Subject: Small ducted FPV quadcopter for next season

Hello,

We sell beginner racing gear under our own brand and have it made under contract. We now need a ducted micro quadcopter that people fly through video goggles, in halls and calm gardens. It belongs in the 85 mm class, measured from motor to motor across the diagonal. We plan 30,000 a year.

It must fit a tray of 130 x 130 x 50 mm and weigh no more than 65 g ready to fly. Full thrust should be at least 1.8 times its weight. It has to use the cell our customers already own: 3.8 V, 550 mAh, 58 x 17.4 x 6.6 mm, with a female PH 2.0 connector in its end. Hover should take about 17 W, and a normal flight should last about four minutes. Cells are changed without tools.

Beginners land hard. It should survive a 0.5 m drop onto its feet on a hard floor. Owners must be able to change a motor or a propeller at home without soldering.

The picture should span at least 130 degrees. Video goes out at 5.8 GHz and 25 mW, and control comes in at 2.4 GHz. Pilots behind should be able to see the craft, and its own pilot needs a warning before the cell is flat. Owners set it up from a computer with the micro-USB lead that we pack.

We aim at a factory cost below 30 dollars, without cell and handset. The maker is an injection moulder with its own board line. Its presses do not fill polycarbonate thinner than 1 mm, and we will pay for side slides in one mould only.

Please send us a proposal.

Regards,
Product manager, flying models

# The design

**What the flying and the falling ask**

I plan for 55 g in the air. Each rotor then carries 55 / 4 = 14 gf in hover. A 0.5 m drop ends at √(2 × 9.81 × 0.5) = 3.1 m/s. If the craft stops within 2 mm, that is 0.5 / 0.002 = 250 g. I use this figure for everything that is held on.

**Four ducts round one board**

1. *Propeller 48 mm, three blades.* The 85 mm diagonal puts neighbouring shafts 60.1 mm apart.
   - A 54 mm propeller would still fit the tray, but its rings would touch. They would leave about 13 mm from the centre along each diagonal, and the 29 mm controller needs 14.5.
   - A 40 mm propeller needs about 48 / 40 = 1.2 times the ideal hover power, and the cell's connector is already overloaded at 48 mm.
   - With 48 mm, the rings' lips are 54.2 mm across and 5.9 mm apart, and the craft is 114.3 mm wide. The tips clear the ring by about 1.3 mm.

2. *Controller turned 45 degrees.* Set square to the craft, a 29 mm board's corners would reach 20.5 mm along the diagonals, where the ducts begin at 16.3. Turned, its corners point between the ducts and its sides clear them by 1.8 mm. It sits on four silicone grommets, which keep motor vibration from the gyro.

3. *One frame moulding in polypropylene.* Four separate ducts on a centre plate would need joints and screws at every duct, and hand work costs money 30,000 times a year. PP is tough and light. The same frame in nylon would weigh 1.14 / 0.9 = 1.27 times as much. Ring walls are 0.8 mm. Each ring has three flat struts, 3.9 x 0.9 mm, with ribs below that deepen towards the motor, where a landing bends them most.

**Motors that stay in, and come out again**

4. *Brushed coreless motors, 8.5 x 20 mm, direct drive.* Brushless motors would last longer, but four of them need 24 power transistors. Brushed ones need four. The cost aim decides for brushed.
   - Hover takes an estimated 0.8 mN m at 17,500 rpm, against 1.0 rated.
   - Full throttle, at 26,000 rpm, gives 55 / 4 × (26 / 17.5)² = 30 gf and takes about 1.8 mN m. That is above the rating but below the 2.5 peak, so it is for bursts.
   - Diagonal rotors turn alike and neighbours turn opposite ways, so the torques cancel in hover.

5. *Motors go in from below.* Thrust then pushes each can against the socket's cap. An 8.4 mm collar grips the 8.5 mm can near its front end. In a landing the feet stop and the motor runs on: 5.6 g with its propeller at 250 g is 14 N. I don't trust a press fit in PP with that, so each of the two legs has a hook under the can. The hooks are 2.2 mm wide and lap the round can by 0.55 mm on average, so the pressure there is 14 / (2 × 2.2 × 0.55) = 6 MPa; PP yields at about 30. Spreading the legs frees the motor. The legs are also the landing feet.

6. *Propellers in nylon (PA6).* The blades thin to 0.7 mm, which rules out polycarbonate at this moulder. The 0.95 mm bore presses onto the 1.0 mm shaft, with no screw. Nylon swells with moisture, so the propellers take it up before they are pressed on.

**A cell changed every four minutes**

7. *Cradle under the controller.* On the roof, the cell would add 6.6 mm to a 45 mm craft and pass the 50 mm limit. Under the canopy, every change would need a screwdriver. The motors' height already leaves room below the board, and 14 g lies low there. The cell slides in from the tail to a braced wall. Two silicone domes, each 0.8 mm too high for its gap, press it against ledges and hold it with an estimated 8 N.

8. *USB socket facing down.* It is reached through the empty cradle, between straps 11.4 mm apart, and needs no opening in the canopy. It ends 2.1 mm above the cell. It powers everything but the motors, so set-up cannot spin a propeller while the cell is unplugged.

**Seeing and being seen**

9. *Camera in the canopy's nose, tilted up 12 degrees.* The craft leans forward to fly forward, and the tilt keeps the view ahead. The lens is rated at 150 degrees. It screws into its holder through a 1.2 mm wall of the nose, so a blow on the bezel goes into the canopy and not into the camera board.

10. *ABS canopy, 0.95 mm wall.* ABS takes colour and gloss. Lens opening and side windows need slides, so this is the one mould that has them. Two of the four board screws also hold the canopy.

11. *Tail lamp in the rear bridge.* It is seen from behind and warns of a low cell. The receiver's telemetry gives the pilot the same warning in flight.

**Power and leads**

12. *Two fuses.* 15 A for the motors and 1.5 A for the electronics. A cut-off opens at 3.08 V, but the processor overrides it while armed, so a sag does not drop the craft. Motor leads are twisted pairs that climb the socket's inner side and run under the inner strut, each with its own plug.

**Making**

- Frame: PP, two-plate mould parted at the ducts' lips, no slides. Steel reaches down to the top of each hook and leaves a groove in the bore and a notch in the cap.
- Canopy: ABS, polished mould, slides for lens and windows.
- Propellers: PA6, one mould for each hand, opening along the shaft.
- Controller and tail lamp boards: FR4, parts placed by machine.
- Foam pads: die cut from double-sided tape.
- Bought: motors, camera, transmitter, receiver, connectors, grommets, 1.4 x 5 mm thread-forming screws, cell domes, lead bands.

**Assembly**

1. Button the two domes into the frame's straps.
2. Solder the battery lead to the controller and the lamp's lead to its board. Push in the grommets and tape on the receiver.
3. Set the controller on its posts and drive the front and rear screws.
4. Press in the motors from below, plug them in and band the leads.
5. Snap in the tail lamp.
6. Put camera and transmitter into the canopy, screw in the lens, focus it and lock it with glue.
7. Plug in receiver, video and lamp with the canopy beside the frame, then screw it down.
8. Test motor order, then press on the propellers with each motor's end cap backed up.
9. Slide in the cell and plug it in.

To change a motor, pull its propeller, plug and band, spread the legs and push it out.

**Against the brief**

- 85 mm diagonal: met.
- Tray, 130 x 130 x 50 mm: met, 114.3 x 114.3 x 45 mm.
- Mass, 65 g: met on an estimate of 55 g (motors 20.4, cell 14, the rest about 20.6). To be weighed.
- Thrust, 1.8 times weight: 4 × 30 / 55 = 2.2 by estimate, before the current cap. To be tested with it.
- Hover, 17 W: in slow pulses the motors would take up to 4 × 0.8 / 0.71 mN m/A × 3.8 V = 17.1 W; the electronics add up to 0.8 A × 3.8 V = 3 W. The whole craft could reach 20 W, which is over the aim. So the controller must switch the motors fast, with a diode across each, and let their current run on between pulses. Each then needs 0.71 mV s × 1,833 rad/s = 1.3 V for its speed and 1.13 A × 0.52 ohm = 0.6 V for its coil, and the craft 4 × 1.13 × 1.9 + 3 = 11.6 W plus what ripple and diodes lose. To be tested; the same test sets the switching frequency.
- Four minutes: even if fast switching saved nothing, 80% of 0.55 Ah at 4.5 A for the motors and 0.8 A for the electronics would give 5.0 minutes of hover. Faster flying shortens that. To be tested.
- Customers' cell, changed without tools: met, 17.4 mm in a cradle at least 17.9 mm wide, and unplugged by hand.
- 0.5 m drop: to be tested, but not as drawn. Watch the cradle: 14 g at 250 g is 34 N on two 1.2 mm straps, each with a 3 mm hole that leaves 2.8 mm of width. Even with clamped ends that gives 17 × 18.1 / 8 / (2.8 × 1.2² / 6) = 57 MPa, beyond PP's yield. The straps need ribs or more width there, and the struts' bending has to be worked out.
- Motor and propeller change without soldering: met.
- View, 130 degrees: open. The lens's maker must say how its 150 is measured. If on the diagonal of a 4:3 picture, the width gets about 0.8 × 150 = 120 and needs a wider lens. The front ducts lie low in the picture.
- Radio bands and 25 mW: met by the bought modules.
- Seen from behind, micro-USB: met by the lamp, which faces aft, and the socket.
- Low-cell warning: lamp and telemetry give it; a discharge at flight current must set the voltage that leaves time to land.
- Slides in one mould only: met.
- Cost, 30 dollars: not costed. Brushed motors, the one-piece frame and the shared screws serve it. A priced parts list is due before release.

Risks I don't accept:
- Hover already draws more than the catalogue rating of the PH 2.0 connector, and full throttle draws about 11 A. The firmware must therefore read the cell's current across a shunt on the controller and cap it at what worn contacts carry without getting hot, which may cost thrust. A test has yet to set that figure. If the cap leaves less than 1.8 times the weight, the connector is a question for the buyer.
- The motor plugs are over theirs too, which is a miss. A pair rated for full throttle, 1.8 / 0.71 = 2.5 A, has to be chosen and found room for between rails and ducts, if need be on a rearranged board.
- No motor has its own fuse; only firmware stops a blocked one, which is a miss. Each needs a fast electronic cut-off on the controller, independent of the firmware. Its circuit, current and delay have to be worked out, so that it lets the motor spin up but opens before a blocked one can burn; a test must set it.
- A hard hit on the tail can shift the cell, since 8 N holds 14 g only to about 58 g, not 250. The cradle needs a catch at the tail that opens by hand.

Trade-offs I accept:
- Motors and boards are open to dust and damp, and brushes wear.
- Both press fits depend on mould pins sized at the first trial.

The model that follows has none of these yet: stronger motor plugs, motor cut-offs, shunt, motor diodes, stronger straps, cell catch. All hold up its release, and so do the tests that set the current cap and the motor switching.

design.py (build123d, millimetres) builds the pieces and their assembly, and ends with product, the parts list, where each made piece names the folder of its shop programs. Its other words: bodies: what moves as one, the first standing still; joins: how the copies of a body hold; joints: a tree, each at 0 in the pose drawn; holds_by: the pair that keeps a setting, or hand, or load; stops: copies that meet at the end of a range; cables: drawn only; order: each copy with the way it comes from, and how far; show: about six seconds of the product at work; comes_out: pulls right out; yearly: how many are made in a year; spec: the ratings, loads, sizes and flows of such a product; drives: what moves each axis; balances: it walks, flies, swims or balances; tolerances: datums, sizes and fits that matter, by piece. Part 1 of 2:

FILE: design.py
"""Ducted 85 mm FPV quadcopter with four brushed 8520 motors. The nose points to -x."""
import functools
import math

from build123d import *


# Layout
WHEELBASE = 85
ARM = WHEELBASE / 2
SPAN = ARM * math.cos(math.radians(45))
ROTORS = {  # side in x, side in y, hand (1 anticlockwise from above), blade angle
    "rear right": (1, 1, -1, 78),
    "front right": (-1, 1, 1, 60),
    "front left": (-1, -1, -1, 22),
    "rear left": (1, -1, 1, 6),
}

# Motor: coreless 8520
MOTOR_D, MOTOR_L, MOTOR_TOP = 8.5, 20, 22.4
SHAFT_D, SHAFT_OUT, SHAFT_PLAY = 1.0, 5, 0.04
NOSE_D, NOSE_H = 3, 0.5
CAN_WALL = 0.45
SLEEVE_D, SLEEVE_L = 2.4, 14.8
BUSH_D, BUSH_L = 1.8, 1.6
MAGNET_D, MAGNET_L, MAGNET_TOP = 6.1, 12, -2
COIL_D, COIL_BORE, COIL_TOP = 7.2, 6.5, -1.4
WASHER_T = 0.3
ROTOR_DISC_TOP, ROTOR_DISC_T = -15.2, 0.9
COMMUTATOR_D, COMMUTATOR_L = 1.7, 2.2
CAP_L, CAP_FLOOR, CAP_BORE = 3.4, 1.4, 5.6
BRUSH_T, BRUSH_H, BRUSH_Z = 0.1, 0.9, -17.4
MOTOR_BOTTOM = MOTOR_TOP - MOTOR_L

# Frame: ducts
DUCT_R, DUCT_WALL = 25.2, 0.8
DUCT_BOTTOM, DUCT_TOP = 21.5, 29.5
FLARE_Z, LIP_R, LIP_Z = 26.8, 27.1, 29
DUCT_LEAN = 0.1
STRUT_W, STRUT_T, STRUT_RIB = 3.9, 0.9, 0.8
RIB_ROOT, RIB_END = 1.9, 1  # depth of a strut's ribs at the socket and at the ring, for a drop of 0.5 m
STRUT_BLEND, STRUT_FLARE = 2, 1.2  # into the socket and into the ring
GUSSET_L, GUSSET_DEEP = 4, 4
LUG_AT, LUG_L, LUG_DROP = 14, 2.4, 2

# Frame: motor sockets
SOCKET_R, SOCKET_FOOT_R = 5.55, 5.25
SOCKET_BORE, SOCKET_EYE, SOCKET_ROUND = 8.4, 5.8, 0.6
COLLAR_Z, COLLAR_LEAN, SOCKET_TOP = 16.5, 0.12, MOTOR_TOP + 0.8
LEG_TOP_W, LEG_FOOT_W, LEG_ROUND = 5.4, 4.4, 1.5
SOCKET_GRIP, SOCKET_MOUTH = 2.4, 9  # the bore is straight so far, then opens to the legs' tips as a lead-in
HOOK_W, HOOK_REACH, HOOK_LAND = 2.2, 0.6, 0.3  # a hook on each leg snaps under the can; its square top carries the motor in a landing, and the legs are spread to push it out
HOOK_PLAY = 0.2
HOOK_Z = MOTOR_BOTTOM - HOOK_PLAY
HOOK_LEAN, GROOVE_D = 2.1, 9.5  # the steel over each hook leaves a groove in the bore and a notch in the cap

# Frame: bridges between the ducts
BRIDGE_T, BRIDGE_RIB, BRIDGE_DEEP = 0.9, 2, 3.5
BRIDGE_IN, BRIDGE_OUT, BRIDGE_BAR, BRIDGE_BLEND = 27, 38.8, 2, 9
SLOT_ROUND = 0.6
TAIL_X, TAIL_EDGE, TAIL_BLEND = 41.4, 44.5, 20
CHEEK_Y, CHEEK_T = 4.2, 1

# Frame: centre
POST_AT = 18.2  # board holes on a 25.7 square
POST_D, POST_TOP, PILOT_D, PILOT_END_D = 2.8, 28.6, 1.2, 1
SHOULDER_D, FOOT_D = 4.2, 2.6
SPIGOT_H, SPIGOT_PLAY = 0.6, 0.3  # the side posts stand higher, and locate the canopy's ears
WEB_T, WEB_TOP = 1.5, 23.6
SHUT_OFF = 3.5  # draft where the mould's halves meet
RIB_DRAFT = 0.6
RAIL_Y, RAIL_T, RAIL_H, RAIL_LEAN = 9.05, 0.9, 4.2, 0.05  # cradle for a 17.4 x 6.6 stick cell, which lies 2 clear of the USB socket
ROOF_Z = WEB_TOP - RAIL_H
LEDGE_Y, LEDGE_FLAT, LEDGE_END, LEDGE_RISE = 6.5, 3.2, 5.3, 1.5  # a ledge on each rail, turned up at both ends, keeps the cell level on its way in
STRAP_X, STRAP_W, STRAP_T, STRAP_LEAN = 9.1, 6.8, 1.2, 0.1  # a micro-USB plug, 10.6 x 8.5 at most, passes between the straps
BUFFER_X, BUFFER_T, BUFFER_Z, BUFFER_BRACE = -28, 1.1, 14, 7  # a braced wall under the front bridge stops the cell
CLEAT_Y, CLEAT_T, CLEAT_H = 3.4, 0.9, 1.7  # pinch the battery leads against the rear post

CELL_L, CELL_W, CELL_T, CELL_CAP = 58, 17.4, 6.6, 5
CELL_END, CELL_Z = BUFFER_X + CELL_L, ROOF_Z - CELL_T / 2
CUSHION_D, CUSHION_H, CUSHION_HOLE, CUSHION_BARB, CUSHION_TAIL = 6, 2, 3, 4.2, 1.6  # a soft dome, buttoned into each strap, presses the cell against the ledges
CUSHION_SQUEEZE = 0.8  # the dome gives 0.55 and the strap 0.25, at 3.5 N; together they hold the cell with about 8 N
CRADLE_FLOOR = ROOF_Z - CELL_T - CUSHION_H + CUSHION_SQUEEZE
POWER_NOSE = (4.2, 4.6, 3.2)  # JST PH, two poles at 2.0: the cell has the female housing, as far as it stands out of the cap
POWER_SHROUD = (6, 5.9, 4.5)  # JST PH: the craft's lead has the shrouded pins, as chargers do
POWER_PITCH, POWER_KEY = 2, 1
PIN_W, PIN_L, CONTACT_D = 0.5, 5.2, 1.4

PROP_D, PROP_PITCH, PROP_Z = 48, 36, 23.4
HUB_D, HUB_BOTTOM, DOME_Z, HUB_TOP = 5.4, 1.4, 8, 11.2
STEM_D = 3.6
PROP_BORE, PROP_GRIP, PROP_MOUTH = 0.95, 3.6, 1.5  # behind its lead-in the bore grips the 1 mm shaft, also once the nylon has swollen; it takes up moisture before it is pressed on
PROP_BORE_L = MOTOR_TOP + SHAFT_OUT - PROP_Z  # the shaft bottoms, so that the stem stays clear of the motor
BLADE_TAIL, BLADE_NOSE, BLADE_CAMBER = 0.55, 0.12, 0.04  # the parting's land lies on the round nose; the trailing edge is the thinnest that fills
BLADE = [  # radius, leading edge, trailing edge, height of the chord's middle, thickness
    (1.7, 1.9, -1.9, 4.9, 1.2),
    (4.5, 3.2, -3.1, 4.6, 1.1),
    (8, 3.7, -3.8, 4.2, 1.0),
    (12, 3.6, -3.7, 4, 0.9),
    (16, 3.2, -3.4, 3.8, 0.8),
    (20, 2.6, -2.7, 3.9, 0.75),
    (24.4, 1.8, -1.8, 4, 0.7),
]
BLADE_STEEPEST = 40

# Canopy: a control polygon of half its outline at each height, from the nose past the ear to the tail
CANOPY_WALL = 0.95  # the thinnest that fills in ABS
CANOPY = {
    26: [(-22.3, 0), (-22.3, 3.8), (-21.6, 6.6), (-17, 8), (-11, 10.4), (-6.6, 14.6), (-3.6, 23), (-3, 34), (0, 34), (3.2, 34), (3.8, 23), (6.2, 13.4), (13, 9.6), (21, 7.4), (26.5, 4.5), (27.3, 0)],
    29.5: [(-21.5, 0), (-21.5, 3.8), (-20.9, 6.5), (-16.6, 7.8), (-11, 10.1), (-6.4, 14.2), (-3.5, 20.5), (-2.9, 25), (0, 25), (3.1, 25), (3.7, 20.5), (6, 13), (12.8, 9.4), (20.7, 7.2), (26, 4.4), (26.7, 0)],
    32: [(-20.9, 0), (-20.9, 3.7), (-20.4, 6.4), (-16.3, 7.7), (-11, 9.7), (-6.4, 12.4), (-3.8, 15.2), (-2.8, 17.3), (0, 17.3), (2.8, 17.3), (3.6, 14.8), (5.8, 11.9), (12.5, 9.3), (20.5, 7.1), (25.3, 4.3), (26, 0)],
    34.5: [(-20.3, 0), (-20.3, 3.6), (-19.8, 6.3), (-16, 7.6), (-11.2, 9.1), (-7.2, 10.4), (-4.5, 11.1), (-2.4, 11.4), (-0.4, 11.4), (1.6, 11.3), (3.6, 11), (6.8, 9.9), (12.4, 8.1), (19.6, 6), (23, 3.9), (23.3, 0)],
    38: [(-19.6, 0), (-19.6, 3.5), (-19.1, 6.1), (-15.4, 7.4), (-11.2, 8.5), (-7.6, 9.4), (-5, 9.9), (-2.8, 10), (-0.8, 10), (1.2, 9.9), (3.4, 9.7), (6.4, 9.1), (11.8, 7.5), (17.6, 5.2), (19, 3.5), (19, 0)],
    41.5: [(-18.8, 0), (-18.8, 3.3), (-18.2, 5.6), (-14.8, 6.8), (-11.2, 7.8), (-8.2, 8.4), (-5.8, 8.6), (-3.8, 8.6), (-2, 8.4), (-0.2, 8.1), (1.8, 7.6), (4.6, 6.9), (8.2, 5.9), (11.8, 4.7), (13, 3.3), (13, 0)],
    43.8: [(-17.6, 0), (-17.5, 2.7), (-16.8, 4.7), (-14, 5.6), (-11.3, 6), (-9, 6.2), (-7, 6.2), (-5.2, 6.1), (-3.6, 6), (-2, 5.8), (-0.5, 5.5), (1.3, 5.2), (3.2, 4.8), (4.8, 4.2), (5.5, 2.8), (5.5, 0)],
    44.8: [(-13.4, 0), (-13.3, 1.6), (-12.8, 2.9), (-11.5, 3.6), (-10, 3.9), (-8.8, 4), (-7.7, 4), (-6.7, 4), (-5.7, 3.9), (-4.8, 3.8), (-3.9, 3.7), (-3, 3.5), (-2.2, 3.2), (-1.5, 2.7), (-1.2, 1.6), (-1.2, 0)],
    44.9: [(-9.8, 0), (-9.7, 0.5), (-9.5, 0.9), (-9.1, 1.2), (-8.6, 1.3), (-8.1, 1.4), (-7.7, 1.4), (-7.3, 1.4), (-6.9, 1.4), (-6.5, 1.4), (-6.1, 1.3), (-5.8, 1.2), (-5.5, 1), (-5.3, 0.7), (-5.2, 0.4), (-5.2, 0)],
}
RIM_Z, RIM_FALL = 29.7, (14, 17.5)  # the rim clears the ducts, and falls to the posts' height at the ears
EAR_TIP, EAR_LIP_Z, EAR_LIP_W = 24.1, 28, 4.4  # each ear ends in a lip that turns down between the ducts
CHIN_Z, CHIN_W, CHIN_LEAN = 28.2, 5.4, 0.5
SEAT_D, SEAT_Z, SEAT_BOSS_D, SCREW_CLEAR = 3.9, 30.1, 5.9, 1.6
CHEVRON = [(-10.7, 0), (-8.9, 3.6), (-6.7, 3.4), (-8.4, 0)]  # half of the front roof slot
ROOF_SLOT = [(-4.3, 0), (-3.3, 2.1), (6, 2.4), (17.8, 1.7), (17.8, 0)]  # half of the long roof slot
WINDOW = [(-5.3, 41.9), (2.6, 40.2), (-0.7, 34), (-3.9, 35.2)]  # in x and z
OPENING_ROUND = 0.4
LENS_RIM = [(5.7, -0.4), (6.1, -1.2), (6.2, -3)]  # the rim round the bezel: radius, and place along the lens
LENS_WALL, LENS_SEAT_Z, FOCUS_PLAY = 1.2, 31, 0.2  # a wall of the nose lies between bezel and holder, and takes a blow on the lens
STOP_X, STOP_T, STOP_Z = -10.9, 1.3, 34  # two ribs clock the lens holder

# Camera and video transmitter: z forward along the lens, y up
LENS_AT, LENS_TILT = (-20.4, 0, 37.4), 12
BEZEL_D, BEZEL_L, GLASS_D, LENS_PLAY = 10, 2, 4.6, 0.25
BARREL_D, BARREL_L, BARREL_PITCH = 7, 7.5, 0.5  # M7 x 0.5 lens thread
HOLDER_W, HOLDER_BASE, HOLDER_BACK = 8.6, 7, 10.5
HOLDER_FRONT = BEZEL_L + FOCUS_PLAY + LENS_WALL
CAMERA_W, MODULE_T, CHIP_T = 12, 0.8, 0.8
VTX_W, VTX_H, VTX_UP = 13, 11, 0.8
SHIELD, SHIELD_AT, VTX_PADS = (7, 8, 1.3), (-2.2, -0.6), [(4.2, -0.2), (4.2, -1.6)]
PAD_W, PAD_T, PAD_ROUND = 7, 1.5, 1

# Flight controller, turned 45 degrees; places are in its own coordinates
FC_W, FC_T, FC_Z, FC_TIP = 29, 1, 26.4, 18.9
FC_TURN = 45
GROMMET_D, GROMMET_WAIST, GROMMET_BORE = 4.8, 3.8, 2.5
GROMMET_FLANGE, GROMMET_SQUEEZE = 1.45, 0.25  # each flange, free, and what the screw takes off it
MCU_AT, MCU_W, MCU_T, MCU_SPAN = (2, -2), 7, 1.5, 9  # LQFP-48
JACK_OUT, JACK_ALONG = 11.8, 6.9  # the motors' sockets clear the rails by over 0.5, so that the board floats on its grommets
JACK = (4.25, 3.2, 4.2)  # Molex PicoBlade 53047, two pins at 1.25; each further pin adds a pitch
JACK_PITCH, JACK_PIN_OFF, JACK_WALL, JACK_FLOOR, JACK_HOLE = 1.25, 0.45, 0.45, 1.2, 0.5
PLUG_OUT = 1
JACKS = {  # middle of each motor socket, and its turn
    "rear right": (JACK_OUT, JACK_ALONG, 90),
    "front right": (JACK_ALONG, JACK_OUT, 0),
    "front left": (-JACK_OUT, -JACK_ALONG, 270),
    "rear left": (-JACK_ALONG, -JACK_OUT, 180),
}
PORTS = {  # sockets on top, which are open until the canopy goes on: middle, turn, poles
    "receiver": (-6.5, -6.9, 180, 3),
    "video": (5.9, 6.7, 0, 2),
    "tail light": (10.9, -3.2, 90, 3),
}
USB_AT, USB_TURN = (0.85, -0.85), -135  # upright micro-B socket underneath, reached through the empty cradle
USB_MOUTH, USB_WALL, USB_H, USB_DEEP = (6.9, 1.85), 0.3, 4.9, 3.5  # USB micro-B
USB_LEGS, USB_SLOT = [(-2.8, 1.075, 1.2), (0, -1.075, 1.6), (2.8, 1.075, 1.2)], 0.5  # Molex 105133: place and length of each slot
POWER_HOLES, POWER_HOLE_D = [(7.6, -11.6), (11.6, -7.8)], 1.1  # plus, minus
SHOULDER_Z = FC_Z - GROMMET_FLANGE + GROMMET_SQUEEZE

# Receiver, tail light, screws, bands
RECEIVER_L, RECEIVER_W, RECEIVER_AT = 15, 11, (3.1, -3)
LIGHT_W, LIGHT_H, LIGHT_T, LIGHT_TOP = 10.6, 6.8, 1, 29.4
LIGHT_TAB, LIGHT_PLAY, LIGHT_BARB = 5.8, 0.2, 0.5  # its shoulders lie under the rear bridge, its corners on two barbs
LIGHT_FLOOR = LIGHT_TOP - LIGHT_H - LIGHT_PLAY / 2
LIGHT_HOLES, LIGHT_HOLE_D = [(-1.7, 1.8), (0, 1.8), (1.7, 1.8)], 0.6  # data, 5 V, ground
SCREW_D, SCREW_L, SCREW_PITCH, HEAD_D, HEAD_H = 1.4, 5, 0.45, 3.6, 0.8
BAND_Z, BAND_H, BAND_T, BAND_GRIP = 15.6, 0.6, 0.35, 0.03
TWIST_X, TWIST_Z, TWIST_L, TWIST_R = 26, 28.5, 10.5, 0.65  # the tail light's lead
MOTOR_WIRE, THIN_WIRE, POWER_WIRE, AERIAL_WIRE = 0.7, 0.6, 1.4, 0.35  # 28, 30 and 22 AWG in thin insulation; enamelled wire

BELOW, ABOVE = (Align.CENTER, Align.CENTER, Align.MAX), (Align.CENTER, Align.CENTER, Align.MIN)
OUTWARD, AFT = (Align.MIN, Align.CENTER), (Align.MIN, Align.CENTER, Align.CENTER)
POSTS = [(-POST_AT, 0), (POST_AT, 0), (0, -POST_AT), (0, POST_AT)]
DUCT_CENTRES = [(sx * SPAN, sy * SPAN) for sx, sy, _, _ in ROTORS.values()]
LENS_PLANE = Plane(LENS_AT, x_dir=(0, -1, 0), z_dir=(-math.cos(math.radians(LENS_TILT)), 0, math.sin(math.radians(LENS_TILT))))
LIGHT_PLANE = Plane((TAIL_X - LIGHT_T / 2, 0, LIGHT_TOP - LIGHT_H / 2), x_dir=(0, 1, 0), z_dir=(1, 0, 0))


def both_sides(half):
    """A whole outline from its half on +y."""
    return [*half, *[(x, -y) for x, y in reversed(half) if y]]


def both_hands(half):
    """A whole section from its half on +x."""
    return [*half, *[(-x, y) for x, y in reversed(half) if x]]


# ---------------------------------------------------------------- frame

def rib(outline, thick, root):
    """An upright rib from its outline in x and z, drafted up and down from the height of its root."""
    reach = max(abs(z - root) for _, z in outline) + 1
    edge = thick / 2 - reach * math.tan(math.radians(RIB_DRAFT))
    with BuildPart() as part:
        with BuildSketch(Plane.XZ):
            Polygon(*outline, align=None)
        extrude(amount=thick, both=True)
        with BuildSketch(Plane.YZ):
            Polygon(*both_hands([(edge, root - reach), (thick / 2, root), (edge, root + reach)]), align=None)
        extrude(amount=ARM, both=True, mode=Mode.INTERSECT)
    return part.part


def hook_grooves():
    """The room over the two hooks of a socket, up through its cap."""
    with BuildPart() as part:
        with BuildSketch(Plane.XY.offset(HOOK_Z)):
            with GridLocations(0, MOTOR_D, 1, 2):
                Rectangle(HOOK_W + 0.1, 5 * HOOK_REACH)
        extrude(amount=SOCKET_TOP - HOOK_Z, taper=-HOOK_LEAN)
        with Locations((0, 0, HOOK_Z)):
            Cone(SOCKET_MOUTH / 2, GROOVE_D / 2, SOCKET_TOP - HOOK_Z, align=ABOVE, mode=Mode.INTERSECT)
    return part.part


def duct():
    """One ring with its three struts and the motor socket; +x points to the craft's middle."""
    bore, seat, outside = SOCKET_BORE / 2, MOTOR_TOP - SOCKET_GRIP, DUCT_R + DUCT_WALL
    tip, heel, grooves = MOTOR_D / 2 - HOOK_REACH, SOCKET_MOUTH / 2 + 0.1, hook_grooves()
    reach, root = DUCT_R + DUCT_WALL / 2, SOCKET_R - SOCKET_ROUND - 0.2
    depths = [(root, 0), (root, GUSSET_DEEP), (root + GUSSET_L, RIB_ROOT), (DUCT_R - DUCT_WALL / 2, RIB_END), (reach, 0)]
    edge_rib = rib([(x, DUCT_BOTTOM - depth) for x, depth in depths], STRUT_RIB, DUCT_BOTTOM)
    lug = rib([(LUG_AT + along * LUG_L / 2, DUCT_BOTTOM - depth) for along, depth in ((-1, 0), (-1, LUG_DROP), (1, LUG_DROP), (1, 0))], STRUT_RIB, DUCT_BOTTOM)
    with BuildPart() as part:
        with BuildSketch(Plane.XZ) as socket:
            Polygon((SOCKET_EYE / 2, SOCKET_TOP), (SOCKET_EYE / 2, MOTOR_TOP), (bore, MOTOR_TOP), (bore, seat), (bore + COLLAR_LEAN, COLLAR_Z),
                    (SOCKET_MOUTH / 2, 0), (SOCKET_FOOT_R, 0), (SOCKET_R - COLLAR_LEAN, COLLAR_Z), (SOCKET_R, DUCT_BOTTOM), (SOCKET_R, SOCKET_TOP), align=None)
            fillet(socket.vertices().group_by(Axis.Y)[-1].sort_by(Axis.X)[-1], SOCKET_ROUND)
        revolve(axis=Axis.Z)
        with BuildSketch(Plane.YZ):
            Polygon((heel, 0), (heel, HOOK_Z), (tip, HOOK_Z), (tip, HOOK_Z - HOOK_LAND), align=None)
            mirror(about=Plane.YZ)
        extrude(amount=HOOK_W / 2, both=True)
        with BuildSketch(Plane.XZ) as windows:  # what they leave are the two legs that the craft stands on
            with Locations((0, COLLAR_Z)):
                Rectangle(4 * SOCKET_R, COLLAR_Z + 1, align=(Align.CENTER, Align.MAX))
            Polygon(*both_hands([(LEG_FOOT_W / 2, 0), (LEG_TOP_W / 2, COLLAR_Z)]), align=None, mode=Mode.SUBTRACT)
            fillet([v for v in windows.vertices() if abs(v.Y) < 0.01], LEG_ROUND)
        extrude(amount=2 * SOCKET_R, both=True, mode=Mode.SUBTRACT)

        with BuildSketch(Plane.XZ):  # the ring, with a bell mouth
            with BuildLine():
                inner = Line((DUCT_R, DUCT_BOTTOM), (DUCT_R + DUCT_LEAN, FLARE_Z))
                bell = TangentArc(inner @ 1, (LIP_R - DUCT_WALL, DUCT_TOP), tangent=inner % 1)
                outer = Line((outside, DUCT_BOTTOM), (outside + DUCT_LEAN, FLARE_Z))
                flare = TangentArc(outer @ 1, (LIP_R, LIP_Z), tangent=outer % 1)
                Polyline(bell @ 1, (LIP_R - DUCT_LEAN / 2, DUCT_TOP), flare @ 1)
                Line(inner @ 0, outer @ 0)
            make_face()
        revolve(axis=Axis.Z)

        with BuildSketch(Plane.XY.offset(DUCT_BOTTOM)) as spider:
            Circle(reach)
            Circle(DUCT_R + 0.1, mode=Mode.SUBTRACT)
            Circle(SOCKET_R - 0.1)
            with PolarLocations((reach - 0.15) / 2, 3):
                Rectangle(reach - 0.15, STRUT_W)
            fillet([v for v in spider.vertices() if math.hypot(v.X, v.Y) < SOCKET_R], STRUT_BLEND)
            fillet([v for v in spider.vertices() if DUCT_R < math.hypot(v.X, v.Y) < reach - 0.1], STRUT_FLARE)
            Circle(root, mode=Mode.SUBTRACT)
        extrude(amount=STRUT_T)
        with PolarLocations(0, 3):  # edge ribs, which taper from a gusset to the ring; the motor's leads lie between them
            with GridLocations(0, STRUT_W - STRUT_RIB, 1, 2):
                add(edge_rib)
        with GridLocations(0, STRUT_W - STRUT_RIB, 1, 2):  # lugs that keep the leads under the inner strut
            add(lug)
        add(grooves, mode=Mode.SUBTRACT)
    return part.part


def bay():
    """The room for the flight controller, between the four lips and over the webs."""
    depth = LIP_Z - WEB_TOP
    lean = depth * math.tan(math.radians(SHUT_OFF))
    with BuildPart() as part:
        with BuildSketch(Plane.XY.offset(WEB_TOP)):
            Rectangle(2 * (BRIDGE_IN - BRIDGE_T), 2 * (BRIDGE_IN - BRIDGE_T))
        extrude(amount=depth, taper=-SHUT_OFF)
        with Locations(*[(x, y, WEB_TOP) for x, y in DUCT_CENTRES]):
            Cone(LIP_R + lean, LIP_R, depth, align=ABOVE, mode=Mode.SUBTRACT)
    return part.part


def light_outline():
    step = LIGHT_TOP - (DUCT_TOP - BRIDGE_T - LIGHT_PLAY / 2)
    with BuildSketch() as outline:
        Polygon(*both_hands([(LIGHT_W / 2, -LIGHT_H / 2), (LIGHT_W / 2, LIGHT_H / 2 - step), (LIGHT_TAB / 2, LIGHT_H / 2 - step), (LIGHT_TAB / 2, LIGHT_H / 2)]), align=None)
        fillet([v for v in outline.vertices().group_by(Axis.Y)[1] if abs(v.X) < LIGHT_TAB / 2 + 1], 0.5)
    return outline.sketch


def light_slot(ends_only=False):
    """The tail light's slot above its barbs; its two ends are open to the top."""
    depth = DUCT_TOP - LIGHT_FLOOR
    with BuildPart() as part:
        with BuildSketch(Plane.XY.offset(LIGHT_FLOOR)):
            with Locations((TAIL_X, 0)):
                Rectangle(LIGHT_T + LIGHT_PLAY, LIGHT_W + LIGHT_PLAY)
        extrude(amount=depth, taper=-0.7)
        if ends_only:
            with BuildSketch(Plane.YZ.offset(TAIL_X)):
                with Locations((0, LIGHT_FLOOR)):
                    Trapezoid(2 * (CHEEK_Y + 0.3), depth, 90 - SHUT_OFF, align=(Align.CENTER, Align.MIN))
            extrude(amount=LIGHT_T, both=True, mode=Mode.SUBTRACT)
    return part.part


def ledge_line(lift=0.0):
    """The underside of a ledge in x and z, or a line that lies lift above it."""
    return [(x, ROOF_Z + rise + lift) for x, rise in ((-LEDGE_END, LEDGE_RISE), (-LEDGE_FLAT, 0), (LEDGE_FLAT, 0), (LEDGE_END, LEDGE_RISE))]


def centre():
    """All that lies between the ducts: webs, cradle, bridges and the seat of the tail light."""
    room, inside, slot = bay(), duct_room(), light_slot()
    outer, soffit, rib_foot = RAIL_Y + RAIL_T, DUCT_TOP - BRIDGE_T, DUCT_TOP - BRIDGE_DEEP
    spine = rib([(POST_AT + POST_D / 2, DUCT_BOTTOM), (BRIDGE_IN - BRIDGE_T, DUCT_BOTTOM), (BRIDGE_IN + BRIDGE_BAR / 2, rib_foot), (BRIDGE_IN + BRIDGE_BAR / 2, DUCT_TOP),
                 (BRIDGE_IN - BRIDGE_T, DUCT_TOP), (POST_AT + SHOULDER_D / 2, WEB_TOP), (POST_AT + POST_D / 2, WEB_TOP)], STRUT_RIB, WEB_TOP)
    buffer = BUFFER_X - BUFFER_T / 2 + (soffit - ROOF_Z) * math.tan(math.radians(RIB_DRAFT))  # its drafted face meets the cell's upper edge
    brace = rib([(buffer, BUFFER_Z), (buffer, soffit), (buffer - BUFFER_BRACE, soffit), (buffer - BUFFER_BRACE, rib_foot)], BUFFER_T, soffit)
    with BuildPart() as part:
        with BuildSketch(Plane.XY.offset(LIP_Z)):  # a web under each post
            with PolarLocations(POST_AT, 4):
                Rectangle(WEB_T, 2 * RAIL_Y)
        extrude(amount=DUCT_BOTTOM - LIP_Z, taper=RIB_DRAFT)
        for side in (1, -1):  # the cradle's rails
            with BuildSketch(Plane.YZ):
                Polygon(*[(side * y, z) for y, z in [(RAIL_Y, ROOF_Z), (outer, ROOF_Z), (outer + RAIL_LEAN, WEB_TOP), (outer + RAIL_LEAN + STRAP_LEAN, LIP_Z),
                                                      (RAIL_Y - STRAP_LEAN, LIP_Z), (RAIL_Y + RAIL_LEAN, WEB_TOP)]][::side], align=None)
            extrude(amount=POST_AT - 1.5, both=True)
        add(room, mode=Mode.SUBTRACT)
        for side in (1, -1):  # the ledges
            with BuildSketch(Plane.XZ.offset(-side * LEDGE_Y)):
                Polygon(*ledge_line(), *ledge_line(RAIL_T)[::-1], align=None)
            extrude(amount=RAIL_Y + RAIL_T / 2 - LEDGE_Y, dir=(0, side, 0))
        with Locations((POST_AT, 0, WEB_TOP)):
            with GridLocations(0, 2 * CLEAT_Y + CLEAT_T, 1, 2):
                Box(WEB_T - 0.2, CLEAT_T, CLEAT_H, align=ABOVE)

        with BuildPart():  # two straps under the cell
            with BuildSketch(Plane.YZ) as loop:
                Polygon(*both_hands([(outer - STRAP_LEAN, CRADLE_FLOOR - STRAP_T), (outer, ROOF_Z), (RAIL_Y, ROOF_Z), (RAIL_Y - STRAP_LEAN, CRADLE_FLOOR)]), align=None)
                fillet(loop.vertices().group_by(Axis.Y)[1], 0.6)
                fillet(loop.vertices().group_by(Axis.Y)[0], 0.6 + RAIL_T)
            extrude(amount=POST_AT, both=True)
            with BuildSketch(Plane.XZ):
                with Locations((STRAP_X, ROOF_Z), (-STRAP_X, ROOF_Z)):
                    Trapezoid(STRAP_W, ROOF_Z - CRADLE_FLOOR + STRAP_T + 1, 90 - SHUT_OFF, rotation=180, align=(Align.CENTER, Align.MIN))
            extrude(amount=2 * outer, both=True, mode=Mode.INTERSECT)
            with Locations((STRAP_X, 0, CRADLE_FLOOR), (-STRAP_X, 0, CRADLE_FLOOR)):
                Hole(CUSHION_HOLE / 2, STRAP_T)

        with BuildSketch(Plane.XY.offset(DUCT_TOP)) as bridges:
            with PolarLocations(0, 3, 90, 270):  # slotted bridges at the front and the sides
                with Locations((BRIDGE_IN, 0)):
                    Rectangle(BRIDGE_BAR, 2 * RAIL_Y, align=OUTWARD)
                    Rectangle(BRIDGE_OUT - BRIDGE_IN, BRIDGE_RIB, align=OUTWARD)
                with Locations((BRIDGE_OUT - BRIDGE_BAR, 0)):
                    Rectangle(2.5 * BRIDGE_BAR, 1.5 * BRIDGE_BLEND, align=OUTWARD)
                with Locations((BRIDGE_OUT + BRIDGE_BLEND, 0)):
                    Circle(BRIDGE_BLEND, mode=Mode.SUBTRACT)
            with Locations((TAIL_X, 0)):  # the rear bridge, with a hollow edge
                Rectangle(2 * (TAIL_EDGE - TAIL_X), TAIL_BLEND, align=OUTWARD)
            with Locations((TAIL_EDGE + TAIL_BLEND, 0)):
                Circle(TAIL_BLEND, mode=Mode.SUBTRACT)
            with Locations(*DUCT_CENTRES):
                Circle(LIP_R - DUCT_WALL / 2, mode=Mode.SUBTRACT)
            fillet([v for v in bridges.vertices() if abs(min(abs(v.X), abs(v.Y)) - BRIDGE_RIB / 2) < 0.01], SLOT_ROUND)
        extrude(amount=-BRIDGE_T)
        with BuildSketch(Plane.XY.offset(soffit)):  # ribs under the bridges
            with PolarLocations(0, 3, 90, 270):
                with Locations((BRIDGE_IN + BRIDGE_BAR / 2, 0), (BRIDGE_OUT - BRIDGE_BAR / 2, 0)):
                    Rectangle(BRIDGE_T, 2 * RAIL_Y)
                with Locations(((BRIDGE_IN + BRIDGE_OUT) / 2, 0)):
                    Rectangle(BRIDGE_OUT - BRIDGE_IN - BRIDGE_BAR, BRIDGE_T)
        extrude(amount=rib_foot - soffit, taper=RIB_DRAFT)
        with PolarLocations(0, 3, 90, 270):  # a spine runs on from each bridge's rib, down to the post
            add(spine)
        with BuildSketch(Plane.XY.offset(soffit)):  # the cell's stop and its brace
            with Locations((buffer, 0)):
                Rectangle(BUFFER_T, 2 * RAIL_Y)
        extrude(amount=BUFFER_Z - soffit, taper=RIB_DRAFT)
        add(brace)
        with BuildSketch(Plane.XY.offset(DUCT_TOP)):  # cheeks that hold the tail light
            with Locations((TAIL_X, CHEEK_Y + 2), (TAIL_X, -CHEEK_Y - 2)):
                Rectangle(LIGHT_T + LIGHT_PLAY + 2 * CHEEK_T, 4)
        extrude(amount=DUCT_BOTTOM - DUCT_TOP, taper=0.7)
        add(split(slot, Plane.XY.offset(soffit), Keep.BOTTOM, mode=Mode.PRIVATE), mode=Mode.SUBTRACT)
        with Locations((TAIL_X - LIGHT_T, 0, DUCT_TOP)):
            Box(3 * LIGHT_T + 2 * LIGHT_PLAY, LIGHT_TAB + 3 * LIGHT_PLAY, 2 * BRIDGE_T, mode=Mode.SUBTRACT)
        with BuildSketch(Plane.YZ.offset(TAIL_X)):  # the way in from below, between the barbs
            neck = LIGHT_W / 2 - LIGHT_BARB
            Polygon(*both_hands([(LIGHT_W / 2 + LIGHT_PLAY / 2, DUCT_BOTTOM), (neck, LIGHT_FLOOR - 0.3), (neck, LIGHT_FLOOR)]), align=None)
        extrude(amount=(LIGHT_T + LIGHT_PLAY) / 2, both=True, mode=Mode.SUBTRACT)
        with Locations(*DUCT_CENTRES):
            add(inside, mode=Mode.SUBTRACT)
    return part.part


def duct_room(bottom=CRADLE_FLOOR):
    """A duct's inside, out to the middle of its wall."""
    middle = DUCT_R + DUCT_WALL / 2
    with BuildPart() as part:
        with BuildSketch(Plane.XZ):
            Polygon((0, bottom), (middle, bottom), (middle + DUCT_LEAN, FLARE_Z + 0.4), (LIP_R - DUCT_WALL / 2 - 0.2, LIP_Z), (LIP_R - DUCT_WALL / 2 - 0.2, DUCT_TOP), (0, DUCT_TOP), align=None)
        revolve(axis=Axis.Z)
    return part.part


def post(foot, top):
    """A post for a grommet, drawn about its own axis."""
    with BuildPart() as part:
        with BuildSketch(Plane.XZ):
            Polygon((0, foot), *([(FOOT_D / 2, foot)] if foot < DUCT_BOTTOM else []), (SHOULDER_D / 2, DUCT_BOTTOM), (SHOULDER_D / 2 + 0.05, WEB_TOP), (SHOULDER_D / 2, SHOULDER_Z),
                    (POST_D / 2, SHOULDER_Z), (POST_D / 2 - 0.04, top - 0.3), (POST_D / 2 - 0.3, top), (0, top), align=None)
        revolve(axis=Axis.Z)
    return part.part


def post_ends(y):
    """The front and rear posts reach down to the cell, the side posts up into the canopy."""
    return (DUCT_BOTTOM, POST_TOP + SPIGOT_H) if y else (ROOF_Z, POST_TOP)


def make_frame():
    ring, middle, slot_ends = duct(), centre(), light_slot(ends_only=True)
    posts = [post(*post_ends(y)) for _, y in POSTS]
    with BuildPart() as frame:
        with PolarLocations(ARM, 4, 45):
            add(ring, rotation=(0, 0, 180))
        add(middle)
        add(slot_ends, mode=Mode.SUBTRACT)
        for (x, y), pillar in zip(POSTS, posts):
            foot, top = post_ends(y)
            with Locations((x, y)):
                add(pillar)
            with Locations((x, y, top)):
                Cone(PILOT_END_D / 2, PILOT_D / 2, top - foot, align=BELOW, mode=Mode.SUBTRACT)
    return frame.part


# ---------------------------------------------------------------- propellers

def blade_curve(row, side):
    """Bezier points of a section's back (1), face (-1) or camber line (0), from the thin trailing edge to the round nose."""
    radius, lead, trail, height, thick = row
    slope = min(PROP_PITCH / (2 * math.pi * radius), math.tan(math.radians(BLADE_STEEPEST)))
    upright, width = math.hypot(1, slope), lead - trail
    belly = (thick - (BLADE_TAIL + BLADE_NOSE) / 8) * 2 / 3
    rises = [(0, side * BLADE_TAIL / 2), (0.5, side * 0.8 * belly + BLADE_CAMBER * width * upright * 9 / 4), (1, side * 1.2 * belly), (1, side * BLADE_NOSE / 2)]
    return [(radius, trail + width * at, height + width * slope * (at - 0.5) + rise * upright) for at, rise in rises]


def blade():
    sections = []
    for row in BLADE:
        back, face = blade_curve(row, 1), blade_curve(row, -1)
        sections.append(Wire([Edge.make_bezier(*back), Edge.make_line(back[-1], face[-1]), Edge.make_bezier(*face[::-1]), Edge.make_line(face[0], back[0])]))
    return Solid.make_loft(sections)


def make_propeller_ccw():
    wing = blade()
    with BuildPart() as propeller:
        with PolarLocations(0, 3):
            add(wing)
        Cylinder(PROP_D / 2, HUB_TOP, align=ABOVE, mode=Mode.INTERSECT)
        with BuildSketch(Plane.XZ):
            with BuildLine():
                Polyline((0, HUB_TOP), (0, PROP_BORE_L), (PROP_BORE / 2, PROP_BORE_L), (PROP_BORE / 2, PROP_BORE_L - PROP_GRIP),
                         (PROP_MOUTH / 2, 0), (STEM_D / 2 - 0.1, 0),
                         (STEM_D / 2, HUB_BOTTOM - 1), (HUB_D / 2, HUB_BOTTOM), (HUB_D / 2, DOME_Z))
                Bezier((HUB_D / 2, DOME_Z), (HUB_D / 2, DOME_Z + 1.5), (HUB_D / 4, HUB_TOP), (0.5, HUB_TOP))
                Line((0.5, HUB_TOP), (0, HUB_TOP))
            make_face()
        revolve(axis=Axis.Z)
    return propeller.part


def make_propeller_cw():
    other = make_propeller_ccw()
    with BuildPart() as propeller:
        mirror(other, about=Plane.XZ)
    return propeller.part


# ---------------------------------------------------------------- canopy

def eased(points, t):
    """Place and heading at t (0 to 1) on the cubic B-spline span of four control points."""
    place = ((1 - t) ** 3, 3 * t ** 3 - 6 * t * t + 4, -3 * t ** 3 + 3 * t * t + 3 * t + 1, t ** 3)
    heading = (-(1 - t) ** 2, 3 * t * t - 4 * t, -3 * t * t + 2 * t + 1, t * t)
    return [sum((p * (w / scale_) for p, w in zip(points, weights)), Vector()) for weights, scale_ in ((place, 6), (heading, 2))]


@functools.cache
def canopy_skin(wall=0.0):
    """The canopy as one lofted solid, or the room that lies a wall inside it."""
    net = [[Vector(x, y, z) for x, y in both_sides(half)] for z, half in CANOPY.items()]
    net = [[a * 2 - b for a, b in zip(*net[:2])], *net, [b * 2 - a for a, b in zip(*net[-2:])]]
    count, spans, steps = len(net[0]), len(CANOPY) - 1, 2 if wall else 1
    contours = []
    for level in range(2 * spans + 1):
        span = min(level // 2, spans - 1)
        ring, climb = zip(*[eased([row[k] for row in net[span:span + 4]], level / 2 - span) for k in range(count)])
        points = []
        for k in range(count * steps):
            near, t = [(k // steps + i) % count for i in (-1, 0, 1, 2)], k % steps / steps
            place, along = eased([ring[i] for i in near], t)
            point = place - eased([climb[i] for i in near], t)[0].cross(along).normalized() * wall
            points.append(Vector(point.X, point.Y, place.Z - wall) if level in (0, 2 * spans) else point)
        contours.append(Wire([Edge.make_spline(points, periodic=True, parameters=list(range(len(points) + 1)))]))
    return Solid.make_loft(contours)


def under_canopy(reach=40):
    """All that lies under the canopy's rim."""
    with BuildPart() as part:
        with BuildSketch(Plane.YZ):
            Polygon(*both_hands([(reach, 0), (reach, POST_TOP), (RIM_FALL[1], POST_TOP), (RIM_FALL[0], RIM_Z)]), align=None)
        extrude(amount=reach, both=True)
        with BuildSketch(Plane.YZ.offset(-POST_AT - GROMMET_D / 2 + 1)):  # the chin reaches down between the front ducts
            Polygon(*both_hands([(CHIN_W / 2, CHIN_Z), (CHIN_W / 2 + CHIN_LEAN, RIM_Z)]), align=None)
        extrude(amount=-reach, mode=Mode.SUBTRACT)
        for side in (1, -1):  # and so do the ears' lips
            with BuildSketch(Plane.XZ.offset(-side * (EAR_TIP - CANOPY_WALL))):
                Polygon(*both_hands([(EAR_LIP_W / 2, EAR_LIP_Z), (EAR_LIP_W / 2 + CHIN_LEAN, POST_TOP)]), align=None)
            extrude(amount=reach, dir=(0, side, 0), mode=Mode.SUBTRACT)
    return part.part


def canopy_fittings():
    """What stands inside the shell: screw bosses, the ears' end walls, the lens seat and two ribs."""
    height = max(CANOPY) - POST_TOP
    with BuildPart() as part:
        with Locations((0, POST_AT, POST_TOP - 1), (0, -POST_AT, POST_TOP - 1)):
            Cone(SEAT_BOSS_D / 2, SEAT_BOSS_D / 2 + 0.15, 7, align=ABOVE)
        with Locations((0, EAR_TIP, POST_TOP), (0, -EAR_TIP, POST_TOP)):
            Box(4 * EAR_LIP_W, 2 * CANOPY_WALL, height)
        with BuildPart():
            with BuildSketch(Plane.XY.offset(STOP_Z)):
                with Locations((STOP_X, 0)):
                    with GridLocations(0, 2 * HOLDER_W + 3 * LENS_PLAY, 1, 2):
                        Rectangle(STOP_T, HOLDER_W)
            extrude(amount=max(CANOPY) - STOP_Z, taper=-RIB_DRAFT)
            split(bisect_by=LENS_PLANE.offset(FOCUS_PLAY - HOLDER_BACK), keep=Keep.TOP)
        with Locations(LENS_PLANE.offset(-HOLDER_FRONT)):
            with Locations((0, LENS_SEAT_Z - LENS_AT[2], 0)):
                Box(2 * BEZEL_D, height, 2 * HOLDER_FRONT, align=(Align.CENTER, Align.MIN, Align.MIN))
    return part.part


def canopy_top_openings():
    """Roof slots and screw seats, all along z."""
    with BuildPart() as part:
        for half, floor in ((CHEVRON, 42), (ROOF_SLOT, 35)):
            with BuildSketch(Plane.XY.offset(floor)) as slot:
                Polygon(*both_sides(half)[::-1], align=None)
                fillet([v for v in slot.vertices() if abs(v.Y) > 0.1 or v.X < 0], OPENING_ROUND)
            extrude(amount=max(CANOPY) + 2 - floor, taper=-SHUT_OFF)
        with Locations((0, POST_AT), (0, -POST_AT)):
            with Locations((0, 0, SEAT_Z)):
                Cone(SEAT_D / 2, SEAT_D / 2 + 0.15, 8, align=ABOVE)
            with Locations((0, 0, POST_TOP)):
                Cylinder(SCREW_CLEAR / 2, 2, align=ABOVE)
    return part.part


def canopy_window(side, reach=20):
    with BuildPart() as part:
        with BuildSketch(Plane.XZ.offset(-side * CAMERA_W / 2)) as window:
            Polygon(*WINDOW[::-1], align=None)
            fillet(window.vertices(), OPENING_ROUND)
        extrude(amount=reach, dir=(0, side, 0))
    return part.part


def ear_sockets():
    """A recess with a lead-in under each ear, for the top of its post."""
    radius = (POST_D + SPIGOT_PLAY) / 2
    with BuildPart() as socket:
        with BuildSketch(Plane.XZ):
            Polygon((0, 0), (radius + 0.3, 0), (radius, 0.3), (radius - 0.02, SPIGOT_H), (0, SPIGOT_H), align=None)
        revolve(axis=Axis.Z)
    return [Pos(0, y, POST_TOP) * socket.part for y in (POST_AT, -POST_AT)]


def lens_opening():
    """The bezel's recess, and the barrel's hole in the wall behind it; their floors run level, so that a slide draws out along x."""
    with BuildPart() as part:
        for diameter, back, length in ((BEZEL_D, HOLDER_FRONT - LENS_WALL, HOLDER_FRONT - LENS_WALL), (BARREL_D, HOLDER_FRONT, LENS_WALL)):
            radius, drop = (diameter + LENS_PLAY) / 2, length * math.tan(math.radians(LENS_TILT + 1)) / 2
            with BuildSketch(LENS_PLANE.offset(-back)):
                Circle(radius)
            with BuildSketch(LENS_PLANE.offset(length - back)):
                with Locations((0, -drop)):
                    Circle(radius + drop)
            loft()
    return part.part


@functools.cache
def canopy_outside():
    """The skin with the rim round the lens, cut off at the ears' tips."""
    skin = canopy_skin()
    with BuildPart() as part:
        with BuildSketch(Plane(LENS_AT, x_dir=LENS_PLANE.x_dir, z_dir=-LENS_PLANE.y_dir)):
            Polygon((0, LENS_RIM[-1][1]), *LENS_RIM[::-1], (0, LENS_RIM[0][1]), align=None)
        revolve(axis=Axis(LENS_AT, LENS_PLANE.z_dir))
        add(skin)
        Box(4 * EAR_TIP, 2 * EAR_TIP, 3 * max(CANOPY), mode=Mode.INTERSECT)
    return part.part


def make_canopy():
    outside, room = canopy_outside(), canopy_skin(CANOPY_WALL) - canopy_fittings()
    cuts = [room, under_canopy(), canopy_top_openings(), canopy_window(1), canopy_window(-1), lens_opening(), *ear_sockets()]
    with BuildPart() as canopy:
        add(outside)
        for cut in cuts:
            add(cut, mode=Mode.SUBTRACT)
    return canopy.part


# ---------------------------------------------------------------- motor: the can's front face is z = 0

def tube(outer, inner, top, length):
    with BuildPart() as part:
        with BuildSketch(Plane.XY.offset(top)):
            Circle(outer / 2)
            Circle(inner / 2, mode=Mode.SUBTRACT)
        extrude(amount=-length)
    return part.part


def make_motor_can():
    with BuildPart() as can:
        Cylinder(MOTOR_D / 2, MOTOR_L, align=BELOW)
        fillet(can.edges().group_by(Axis.Z)[-1], 0.4)
        Cylinder(NOSE_D / 2, NOSE_H, align=ABOVE)
        with Locations((0, 0, -CAN_WALL)):
            Cylinder(MOTOR_D / 2 - CAN_WALL, MOTOR_L, align=BELOW, mode=Mode.SUBTRACT)
        Hole(SLEEVE_D / 2)
    return can.part


def make_motor_sleeve():
    return tube(SLEEVE_D, BUSH_D, NOSE_H, SLEEVE_L + NOSE_H)


def make_motor_bush():
    return tube(BUSH_D, SHAFT_D + SHAFT_PLAY, 0, BUSH_L)


def make_motor_magnet():
    return tube(MAGNET_D, SLEEVE_D, MAGNET_TOP, MAGNET_L)


def make_motor_end_cap():
    with BuildPart() as cap:
        with Locations((0, 0, -MOTOR_L)):
            Cylinder(MOTOR_D / 2 - CAN_WALL, CAP_L, align=ABOVE)
        with Locations((0, 0, CAP_FLOOR - MOTOR_L)):
            Cylinder(CAP_BORE / 2, CAP_L, align=ABOVE, mode=Mode.SUBTRACT)
    return cap.part


def make_motor_brush(hand):
    """A leaf from the end cap's wall that trails on the commutator; it lies on the other side in a motor of the other hand."""
    with BuildPart() as brush:
        with Locations((-COMMUTATOR_D / 2, hand * (COMMUTATOR_D + BRUSH_T) / 2, BRUSH_Z)):
            Box(CAP_BORE, BRUSH_T, BRUSH_H, align=(Align.MIN, Align.CENTER, Align.CENTER))
        Cylinder(CAP_BORE / 2, MOTOR_L, align=BELOW, mode=Mode.INTERSECT)
    return brush.part


def make_motor_shaft():
    with BuildPart() as shaft:
        with Locations((0, 0, SHAFT_OUT)):
            Cylinder(SHAFT_D / 2, SHAFT_OUT + MOTOR_L - CAP_FLOOR - SHAFT_PLAY, align=BELOW)
        chamfer(shaft.edges().filter_by(GeomType.CIRCLE), 0.1)
    return shaft.part


def make_motor_washer():
    return tube(SLEEVE_D, SHAFT_D, ROTOR_DISC_TOP + WASHER_T, WASHER_T)


def make_motor_coil():
    return tube(COIL_D, COIL_BORE, COIL_TOP, COIL_TOP - ROTOR_DISC_TOP + ROTOR_DISC_T)


def make_motor_commutator():
    with BuildPart() as hub:
        with Locations((0, 0, ROTOR_DISC_TOP)):
            Cylinder(COIL_BORE / 2, ROTOR_DISC_T, align=BELOW)
            Cylinder(COMMUTATOR_D / 2, ROTOR_DISC_T + COMMUTATOR_L, align=BELOW)
        with Locations((0, 0, ROTOR_DISC_TOP - ROTOR_DISC_T)):
            with PolarLocations(COMMUTATOR_D / 2, 5):  # gaps between the five segments
                Box(0.3, 0.1, COMMUTATOR_L, align=BELOW, mode=Mode.SUBTRACT)
        Cylinder(SHAFT_D / 2, MOTOR_L, align=BELOW, mode=Mode.SUBTRACT)
    return hub.part


def make_lead_band():
    """Stretched round the socket's legs and over the leads, which lie on +x."""
    snug = SOCKET_FOOT_R + (SOCKET_R - COLLAR_LEAN - SOCKET_FOOT_R) * BAND_Z / COLLAR_Z - BAND_GRIP
    with BuildPart() as band:
        for grow, mode in ((BAND_T, Mode.ADD), (0, Mode.SUBTRACT)):
            r, bump, out = snug + grow, 2 * MOTOR_WIRE + grow, SOCKET_R - 0.2 * MOTOR_WIRE
            angle = math.acos((r - bump) / out)
            with BuildSketch():
                Circle(r)
                with Locations((out, 0)):
                    Circle(bump)
                Polygon(*both_sides([(out + bump * math.cos(angle), bump * math.sin(angle)), (r * math.cos(angle), r * math.sin(angle))]), align=None)
            extrude(amount=BAND_H, mode=mode)
    return band.part


# ---------------------------------------------------------------- boards, plugs and cell

def jack_place(rotor):
    """A motor socket under the flight controller, in the board's coordinates; its z points down."""
    x, y, turn = JACKS[rotor]
    return Pos(x, y) * Rot(0, 0, turn) * Rot(0, 180, 0)


def port_place(port):
    """A socket on top of the flight controller, in the board's coordinates."""
    x, y, turn, _ = PORTS[port]
    return Pos(x, y, FC_T) * Rot(0, 0, turn)


def usb_place():
    return Pos(*USB_AT) * Rot(0, 0, USB_TURN) * Rot(0, 180, 0)


def socket_pins(place, z=0, poles=2):
    """The poles of a socket from its first on, or with z of the plug in it."""
    return [(place * Pos((k - (poles - 1) / 2) * JACK_PITCH, -JACK_PIN_OFF, z)).position for k in range(poles)]


def jack_pins(rotor):
    return socket_pins(jack_place(rotor))


def port_pins(port, z=0):
    return socket_pins(port_place(port), z, PORTS[port][3])


def controller_outline():
    with BuildSketch() as outline:
        Rectangle(FC_W, FC_W)
        Rectangle(2 * FC_TIP, 2 * FC_TIP, rotation=45, mode=Mode.INTERSECT)
        with PolarLocations(POST_AT, 4, 45):  # open corners take the grommets
            Circle(GROMMET_WAIST / 2, mode=Mode.SUBTRACT)
    return outline.sketch

def make_flight_controller():
    outline = controller_outline()
    with BuildPart() as board:
        extrude(outline, amount=FC_T)
        with Locations(*[pin for rotor in JACKS for pin in jack_pins(rotor)], *[pin for port in PORTS for pin in port_pins(port)]):
            Hole(JACK_HOLE / 2)
        with BuildSketch(Plane(usb_place())):
            for x, y, length in USB_LEGS:
                with Locations((x, y)):
                    SlotOverall(length, USB_SLOT)
        extrude(amount=-FC_T, mode=Mode.SUBTRACT)
        with Locations(*POWER_HOLES):
            Hole(POWER_HOLE_D / 2)
    return board.part


def make_processor():
    with BuildPart() as chip:
        Box(MCU_W, MCU_W, MCU_T, align=ABOVE)
        chamfer(chip.edges().group_by(Axis.Z)[-1], 0.2)
        with PolarLocations((MCU_W + MCU_SPAN) / 4, 4):
            with GridLocations(0, 0.5, 1, 12):
                Box((MCU_SPAN - MCU_W) / 2, 0.22, 0.3, align=ABOVE)
    return chip.part


def make_socket(poles):
    width = JACK[0] + (poles - 2) * JACK_PITCH
    with BuildPart() as socket:
        Box(width, JACK[1], JACK[2], align=ABOVE)
        with Locations((0, 0, JACK_FLOOR)):
            Box(width - 2 * JACK_WALL, JACK[1] - 2 * JACK_WALL, JACK[2], align=ABOVE, mode=Mode.SUBTRACT)
            with Locations((0, JACK[1] / 2)):  # keyway
                Box(JACK_PITCH, 3 * JACK_WALL, JACK[2], align=ABOVE, mode=Mode.SUBTRACT)
        with Locations((0, -JACK_PIN_OFF, -FC_T - 0.4)):
            with GridLocations(JACK_PITCH, 0, poles, 1):
                Cylinder(0.2, FC_T + JACK[2] - 0.6, align=ABOVE)
    return socket.part


def make_plug(poles):
    width = JACK[0] + (poles - 2) * JACK_PITCH
    with BuildPart() as plug:
        with Locations((0, 0, JACK_FLOOR)):
            Box(width - 2 * JACK_WALL + 0.04, JACK[1] - 2 * JACK_WALL + 0.04, JACK[2] - JACK_FLOOR, align=ABOVE)
            with Locations((0, (JACK[1] - JACK_WALL) / 2)):  # key
                Box(JACK_PITCH - 0.2, JACK_WALL, JACK[2] - JACK_FLOOR, align=ABOVE)
            with Locations((0, -JACK_PIN_OFF)):
                with GridLocations(JACK_PITCH, 0, poles, 1):
                    Cylinder(0.2, JACK[2] - JACK_FLOOR - 0.5, align=ABOVE, mode=Mode.SUBTRACT)
        with Locations((0, 0, JACK[2])):
            Box(width, JACK[1], PLUG_OUT, align=ABOVE)
    return plug.part


def make_usb_socket():
    half, deep = USB_MOUTH[0] / 2, USB_MOUTH[1] / 2
    with BuildPart() as socket:
        with BuildSketch(mode=Mode.PRIVATE) as mouth:
            Polygon(*both_hands([(half - 0.75, -deep), (half, 0.75 - deep), (half, deep)]), align=None)
        with BuildSketch():
            offset(mouth.sketch, USB_WALL)
        extrude(amount=USB_H)
        with BuildSketch(Plane.XY.offset(USB_H)):
            add(mouth.sketch)
            with Locations((0, 0.35)):  # the tongue with its five contacts
                Rectangle(5, 0.6, mode=Mode.SUBTRACT)
        extrude(amount=-USB_DEEP, mode=Mode.SUBTRACT)
        for x, y, length in USB_LEGS:
            with Locations((x, y)):
                Box(length - USB_SLOT, USB_WALL, FC_T - 0.2, align=BELOW)
    return socket.part


def make_grommet():
    with BuildPart() as grommet:
        with Locations((0, 0, -GROMMET_FLANGE), (0, 0, FC_T)):
            Cylinder(GROMMET_D / 2, GROMMET_FLANGE, align=ABOVE)
        fillet(grommet.edges().filter_by(GeomType.CIRCLE), 0.3)
        Cylinder(GROMMET_WAIST / 2, FC_T, align=ABOVE)
        Hole(GROMMET_BORE / 2)
    return grommet.part


def make_screw():
    with BuildPart() as screw:
        Cylinder(HEAD_D / 2, HEAD_H, align=ABOVE)
        fillet(screw.edges().group_by(Axis.Z)[-1], 0.5)
        Cylinder(SCREW_D / 2, SCREW_L, align=BELOW)
        chamfer(screw.edges().group_by(Axis.Z)[0], 0.3)
        with BuildSketch(Plane.XY.offset(HEAD_H)):  # cross recess PH00
            Rectangle(1.7, 0.4)
            Rectangle(0.4, 1.7)
        extrude(amount=-0.55, mode=Mode.SUBTRACT)
    return screw.part


def make_foam_pad():
    with BuildPart() as pad:
        with BuildSketch():
            RectangleRounded(PAD_W, PAD_W, PAD_ROUND)
        extrude(amount=PAD_T)
    return pad.part


def make_cell_cushion():
    """A push-in bumper: z = 0 under its dome."""
    stem = CUSHION_HOLE / 2
    with BuildPart() as cushion:
        with BuildSketch(Plane.XZ):
            with BuildLine():
                Polyline((0, CUSHION_H), (0, -STRAP_T - CUSHION_TAIL), (stem - 0.3, -STRAP_T - CUSHION_TAIL), (CUSHION_BARB / 2, -STRAP_T - 0.4), (CUSHION_BARB / 2, -STRAP_T),
                         (stem, -STRAP_T), (stem, 0), (CUSHION_D / 2, 0))
                TangentArc((0, CUSHION_H), (CUSHION_D / 2, 0), tangent=(1, 0))
            make_face()
        revolve(axis=Axis.Z)
    return cushion.part


def make_receiver():
    with BuildPart() as module:
        with BuildSketch():
            RectangleRounded(RECEIVER_L, RECEIVER_W, 0.5)
        extrude(amount=MODULE_T)
    return module.part


def make_receiver_chips():
    """Radio, decoder, crystal and matching parts on the receiver."""
    with BuildPart() as chips:
        with Locations((0, 0, MODULE_T)):
            Box(RECEIVER_L - 4, 1.6, 0.3, align=ABOVE)
            with Locations((-2.5, -1.8), (3, -1.8)):
                Box(4, 4, 0.9, align=ABOVE)
            with Locations((-4, 1.8)):
                Box(3.2, 2.5, 0.7, align=ABOVE)
    return chips.part


def make_tail_light():
    outline = light_outline()
    with BuildPart() as board:
        extrude(outline, amount=LIGHT_T)
        with Locations(*LIGHT_HOLES):
            Hole(LIGHT_HOLE_D / 2)
    return board.part


def make_lens_barrel():
    with BuildPart() as barrel:
        with BuildSketch(Plane.XZ):
            Polygon((GLASS_D / 2, -0.7), (GLASS_D / 2, -2), (1.2, -2), (1.2, -BARREL_L), (BARREL_D / 2, -BARREL_L), (BARREL_D / 2, -BEZEL_L), (BEZEL_D / 2, -BEZEL_L),
                    (BEZEL_D / 2, -0.3), (BEZEL_D / 2 - 0.3, 0), (BEZEL_D / 2 - 1.1, 0), (BEZEL_D / 2 - 1.3, -0.3), (GLASS_D / 2 + 0.5, -0.4), align=None)
        revolve(axis=Axis.Z)
    return barrel.part


def make_lens_glass():
    with BuildPart() as glass:
        with BuildSketch(Plane.XZ):
            with BuildLine():
                Polyline((0, -0.1), (0, -2), (GLASS_D / 2 - 0.02, -2), (GLASS_D / 2 - 0.02, -0.7))
                TangentArc((0, -0.1), (GLASS_D / 2 - 0.02, -0.7), tangent=(1, 0))
            make_face()
        revolve(axis=Axis.Z)
    return glass.part


def make_lens_holder():
    with BuildPart() as holder:
        with Locations((0, 0, -HOLDER_BACK)):
            Box(HOLDER_W, HOLDER_W, HOLDER_BACK - HOLDER_BASE, align=ABOVE)
            Cylinder(HOLDER_W / 2 - 0.1, HOLDER_BACK - HOLDER_FRONT, align=ABOVE)
        Hole(BARREL_D / 2)
    return holder.part


def make_camera_board():
    with BuildPart() as board:
        with BuildSketch(Plane.XY.offset(-HOLDER_BACK)):
            RectangleRounded(CAMERA_W, CAMERA_W, 1)
        extrude(amount=-MODULE_T)
        with Locations((0, 0, -HOLDER_BACK)):
            Box(4.4, 4.4, CHIP_T, align=ABOVE)  # image sensor
            Box(PAD_W, PAD_W, MODULE_T + CHIP_T, align=BELOW)  # video processor
    return board.part


def make_transmitter():
    with BuildPart() as module:
        with BuildSketch():
            RectangleRounded(VTX_W, VTX_H, 0.5)
        extrude(amount=-MODULE_T)
    return module.part


def make_transmitter_shield():
    with BuildPart() as shield:
        with Locations((*SHIELD_AT, -MODULE_T)):
            Box(*SHIELD, align=BELOW)
        fillet(shield.edges().group_by(Axis.Z)[0], 0.3)
    return shield.part


def make_cell():
    """Along x, with the end of its cap at x = 0."""
    with BuildPart() as cell:
        with BuildSketch(Plane.YZ.offset(-CELL_CAP)):
            RectangleRounded(CELL_W, CELL_T, 1.2)
        extrude(amount=CELL_CAP - CELL_L)
        fillet(cell.faces().sort_by(Axis.X)[0].edges(), 0.9)
    return cell.part


def make_cell_cap():
    with BuildPart() as cap:
        with BuildSketch(Plane.YZ):
            RectangleRounded(CELL_W, CELL_T - 0.2, 1.2)
        extrude(amount=-CELL_CAP)
        chamfer(cap.faces().sort_by(Axis.X)[-1].edges(), 0.5)
        Box(*POWER_NOSE, align=AFT)
        chamfer(cap.faces().sort_by(Axis.X)[-1].edges(), 0.3)
        with Locations((0, 0, POWER_NOSE[2] / 2)):  # key
            Box(POWER_NOSE[0] - 0.3, POWER_KEY, POWER_KEY, align=AFT)
        with BuildSketch(Plane.YZ.offset(-CELL_CAP)):
            with GridLocations(POWER_PITCH, 0, 2, 1):
                Circle(CONTACT_D / 2)
        extrude(amount=CELL_CAP + POWER_NOSE[0] - 0.6, mode=Mode.SUBTRACT)
        with BuildSketch(Plane.YZ):  # only a pin gets in to the contacts
            with GridLocations(POWER_PITCH, 0, 2, 1):
                Rectangle(PIN_W + 0.2, PIN_W + 0.2)
        extrude(amount=POWER_NOSE[0], mode=Mode.SUBTRACT)
    return cap.part
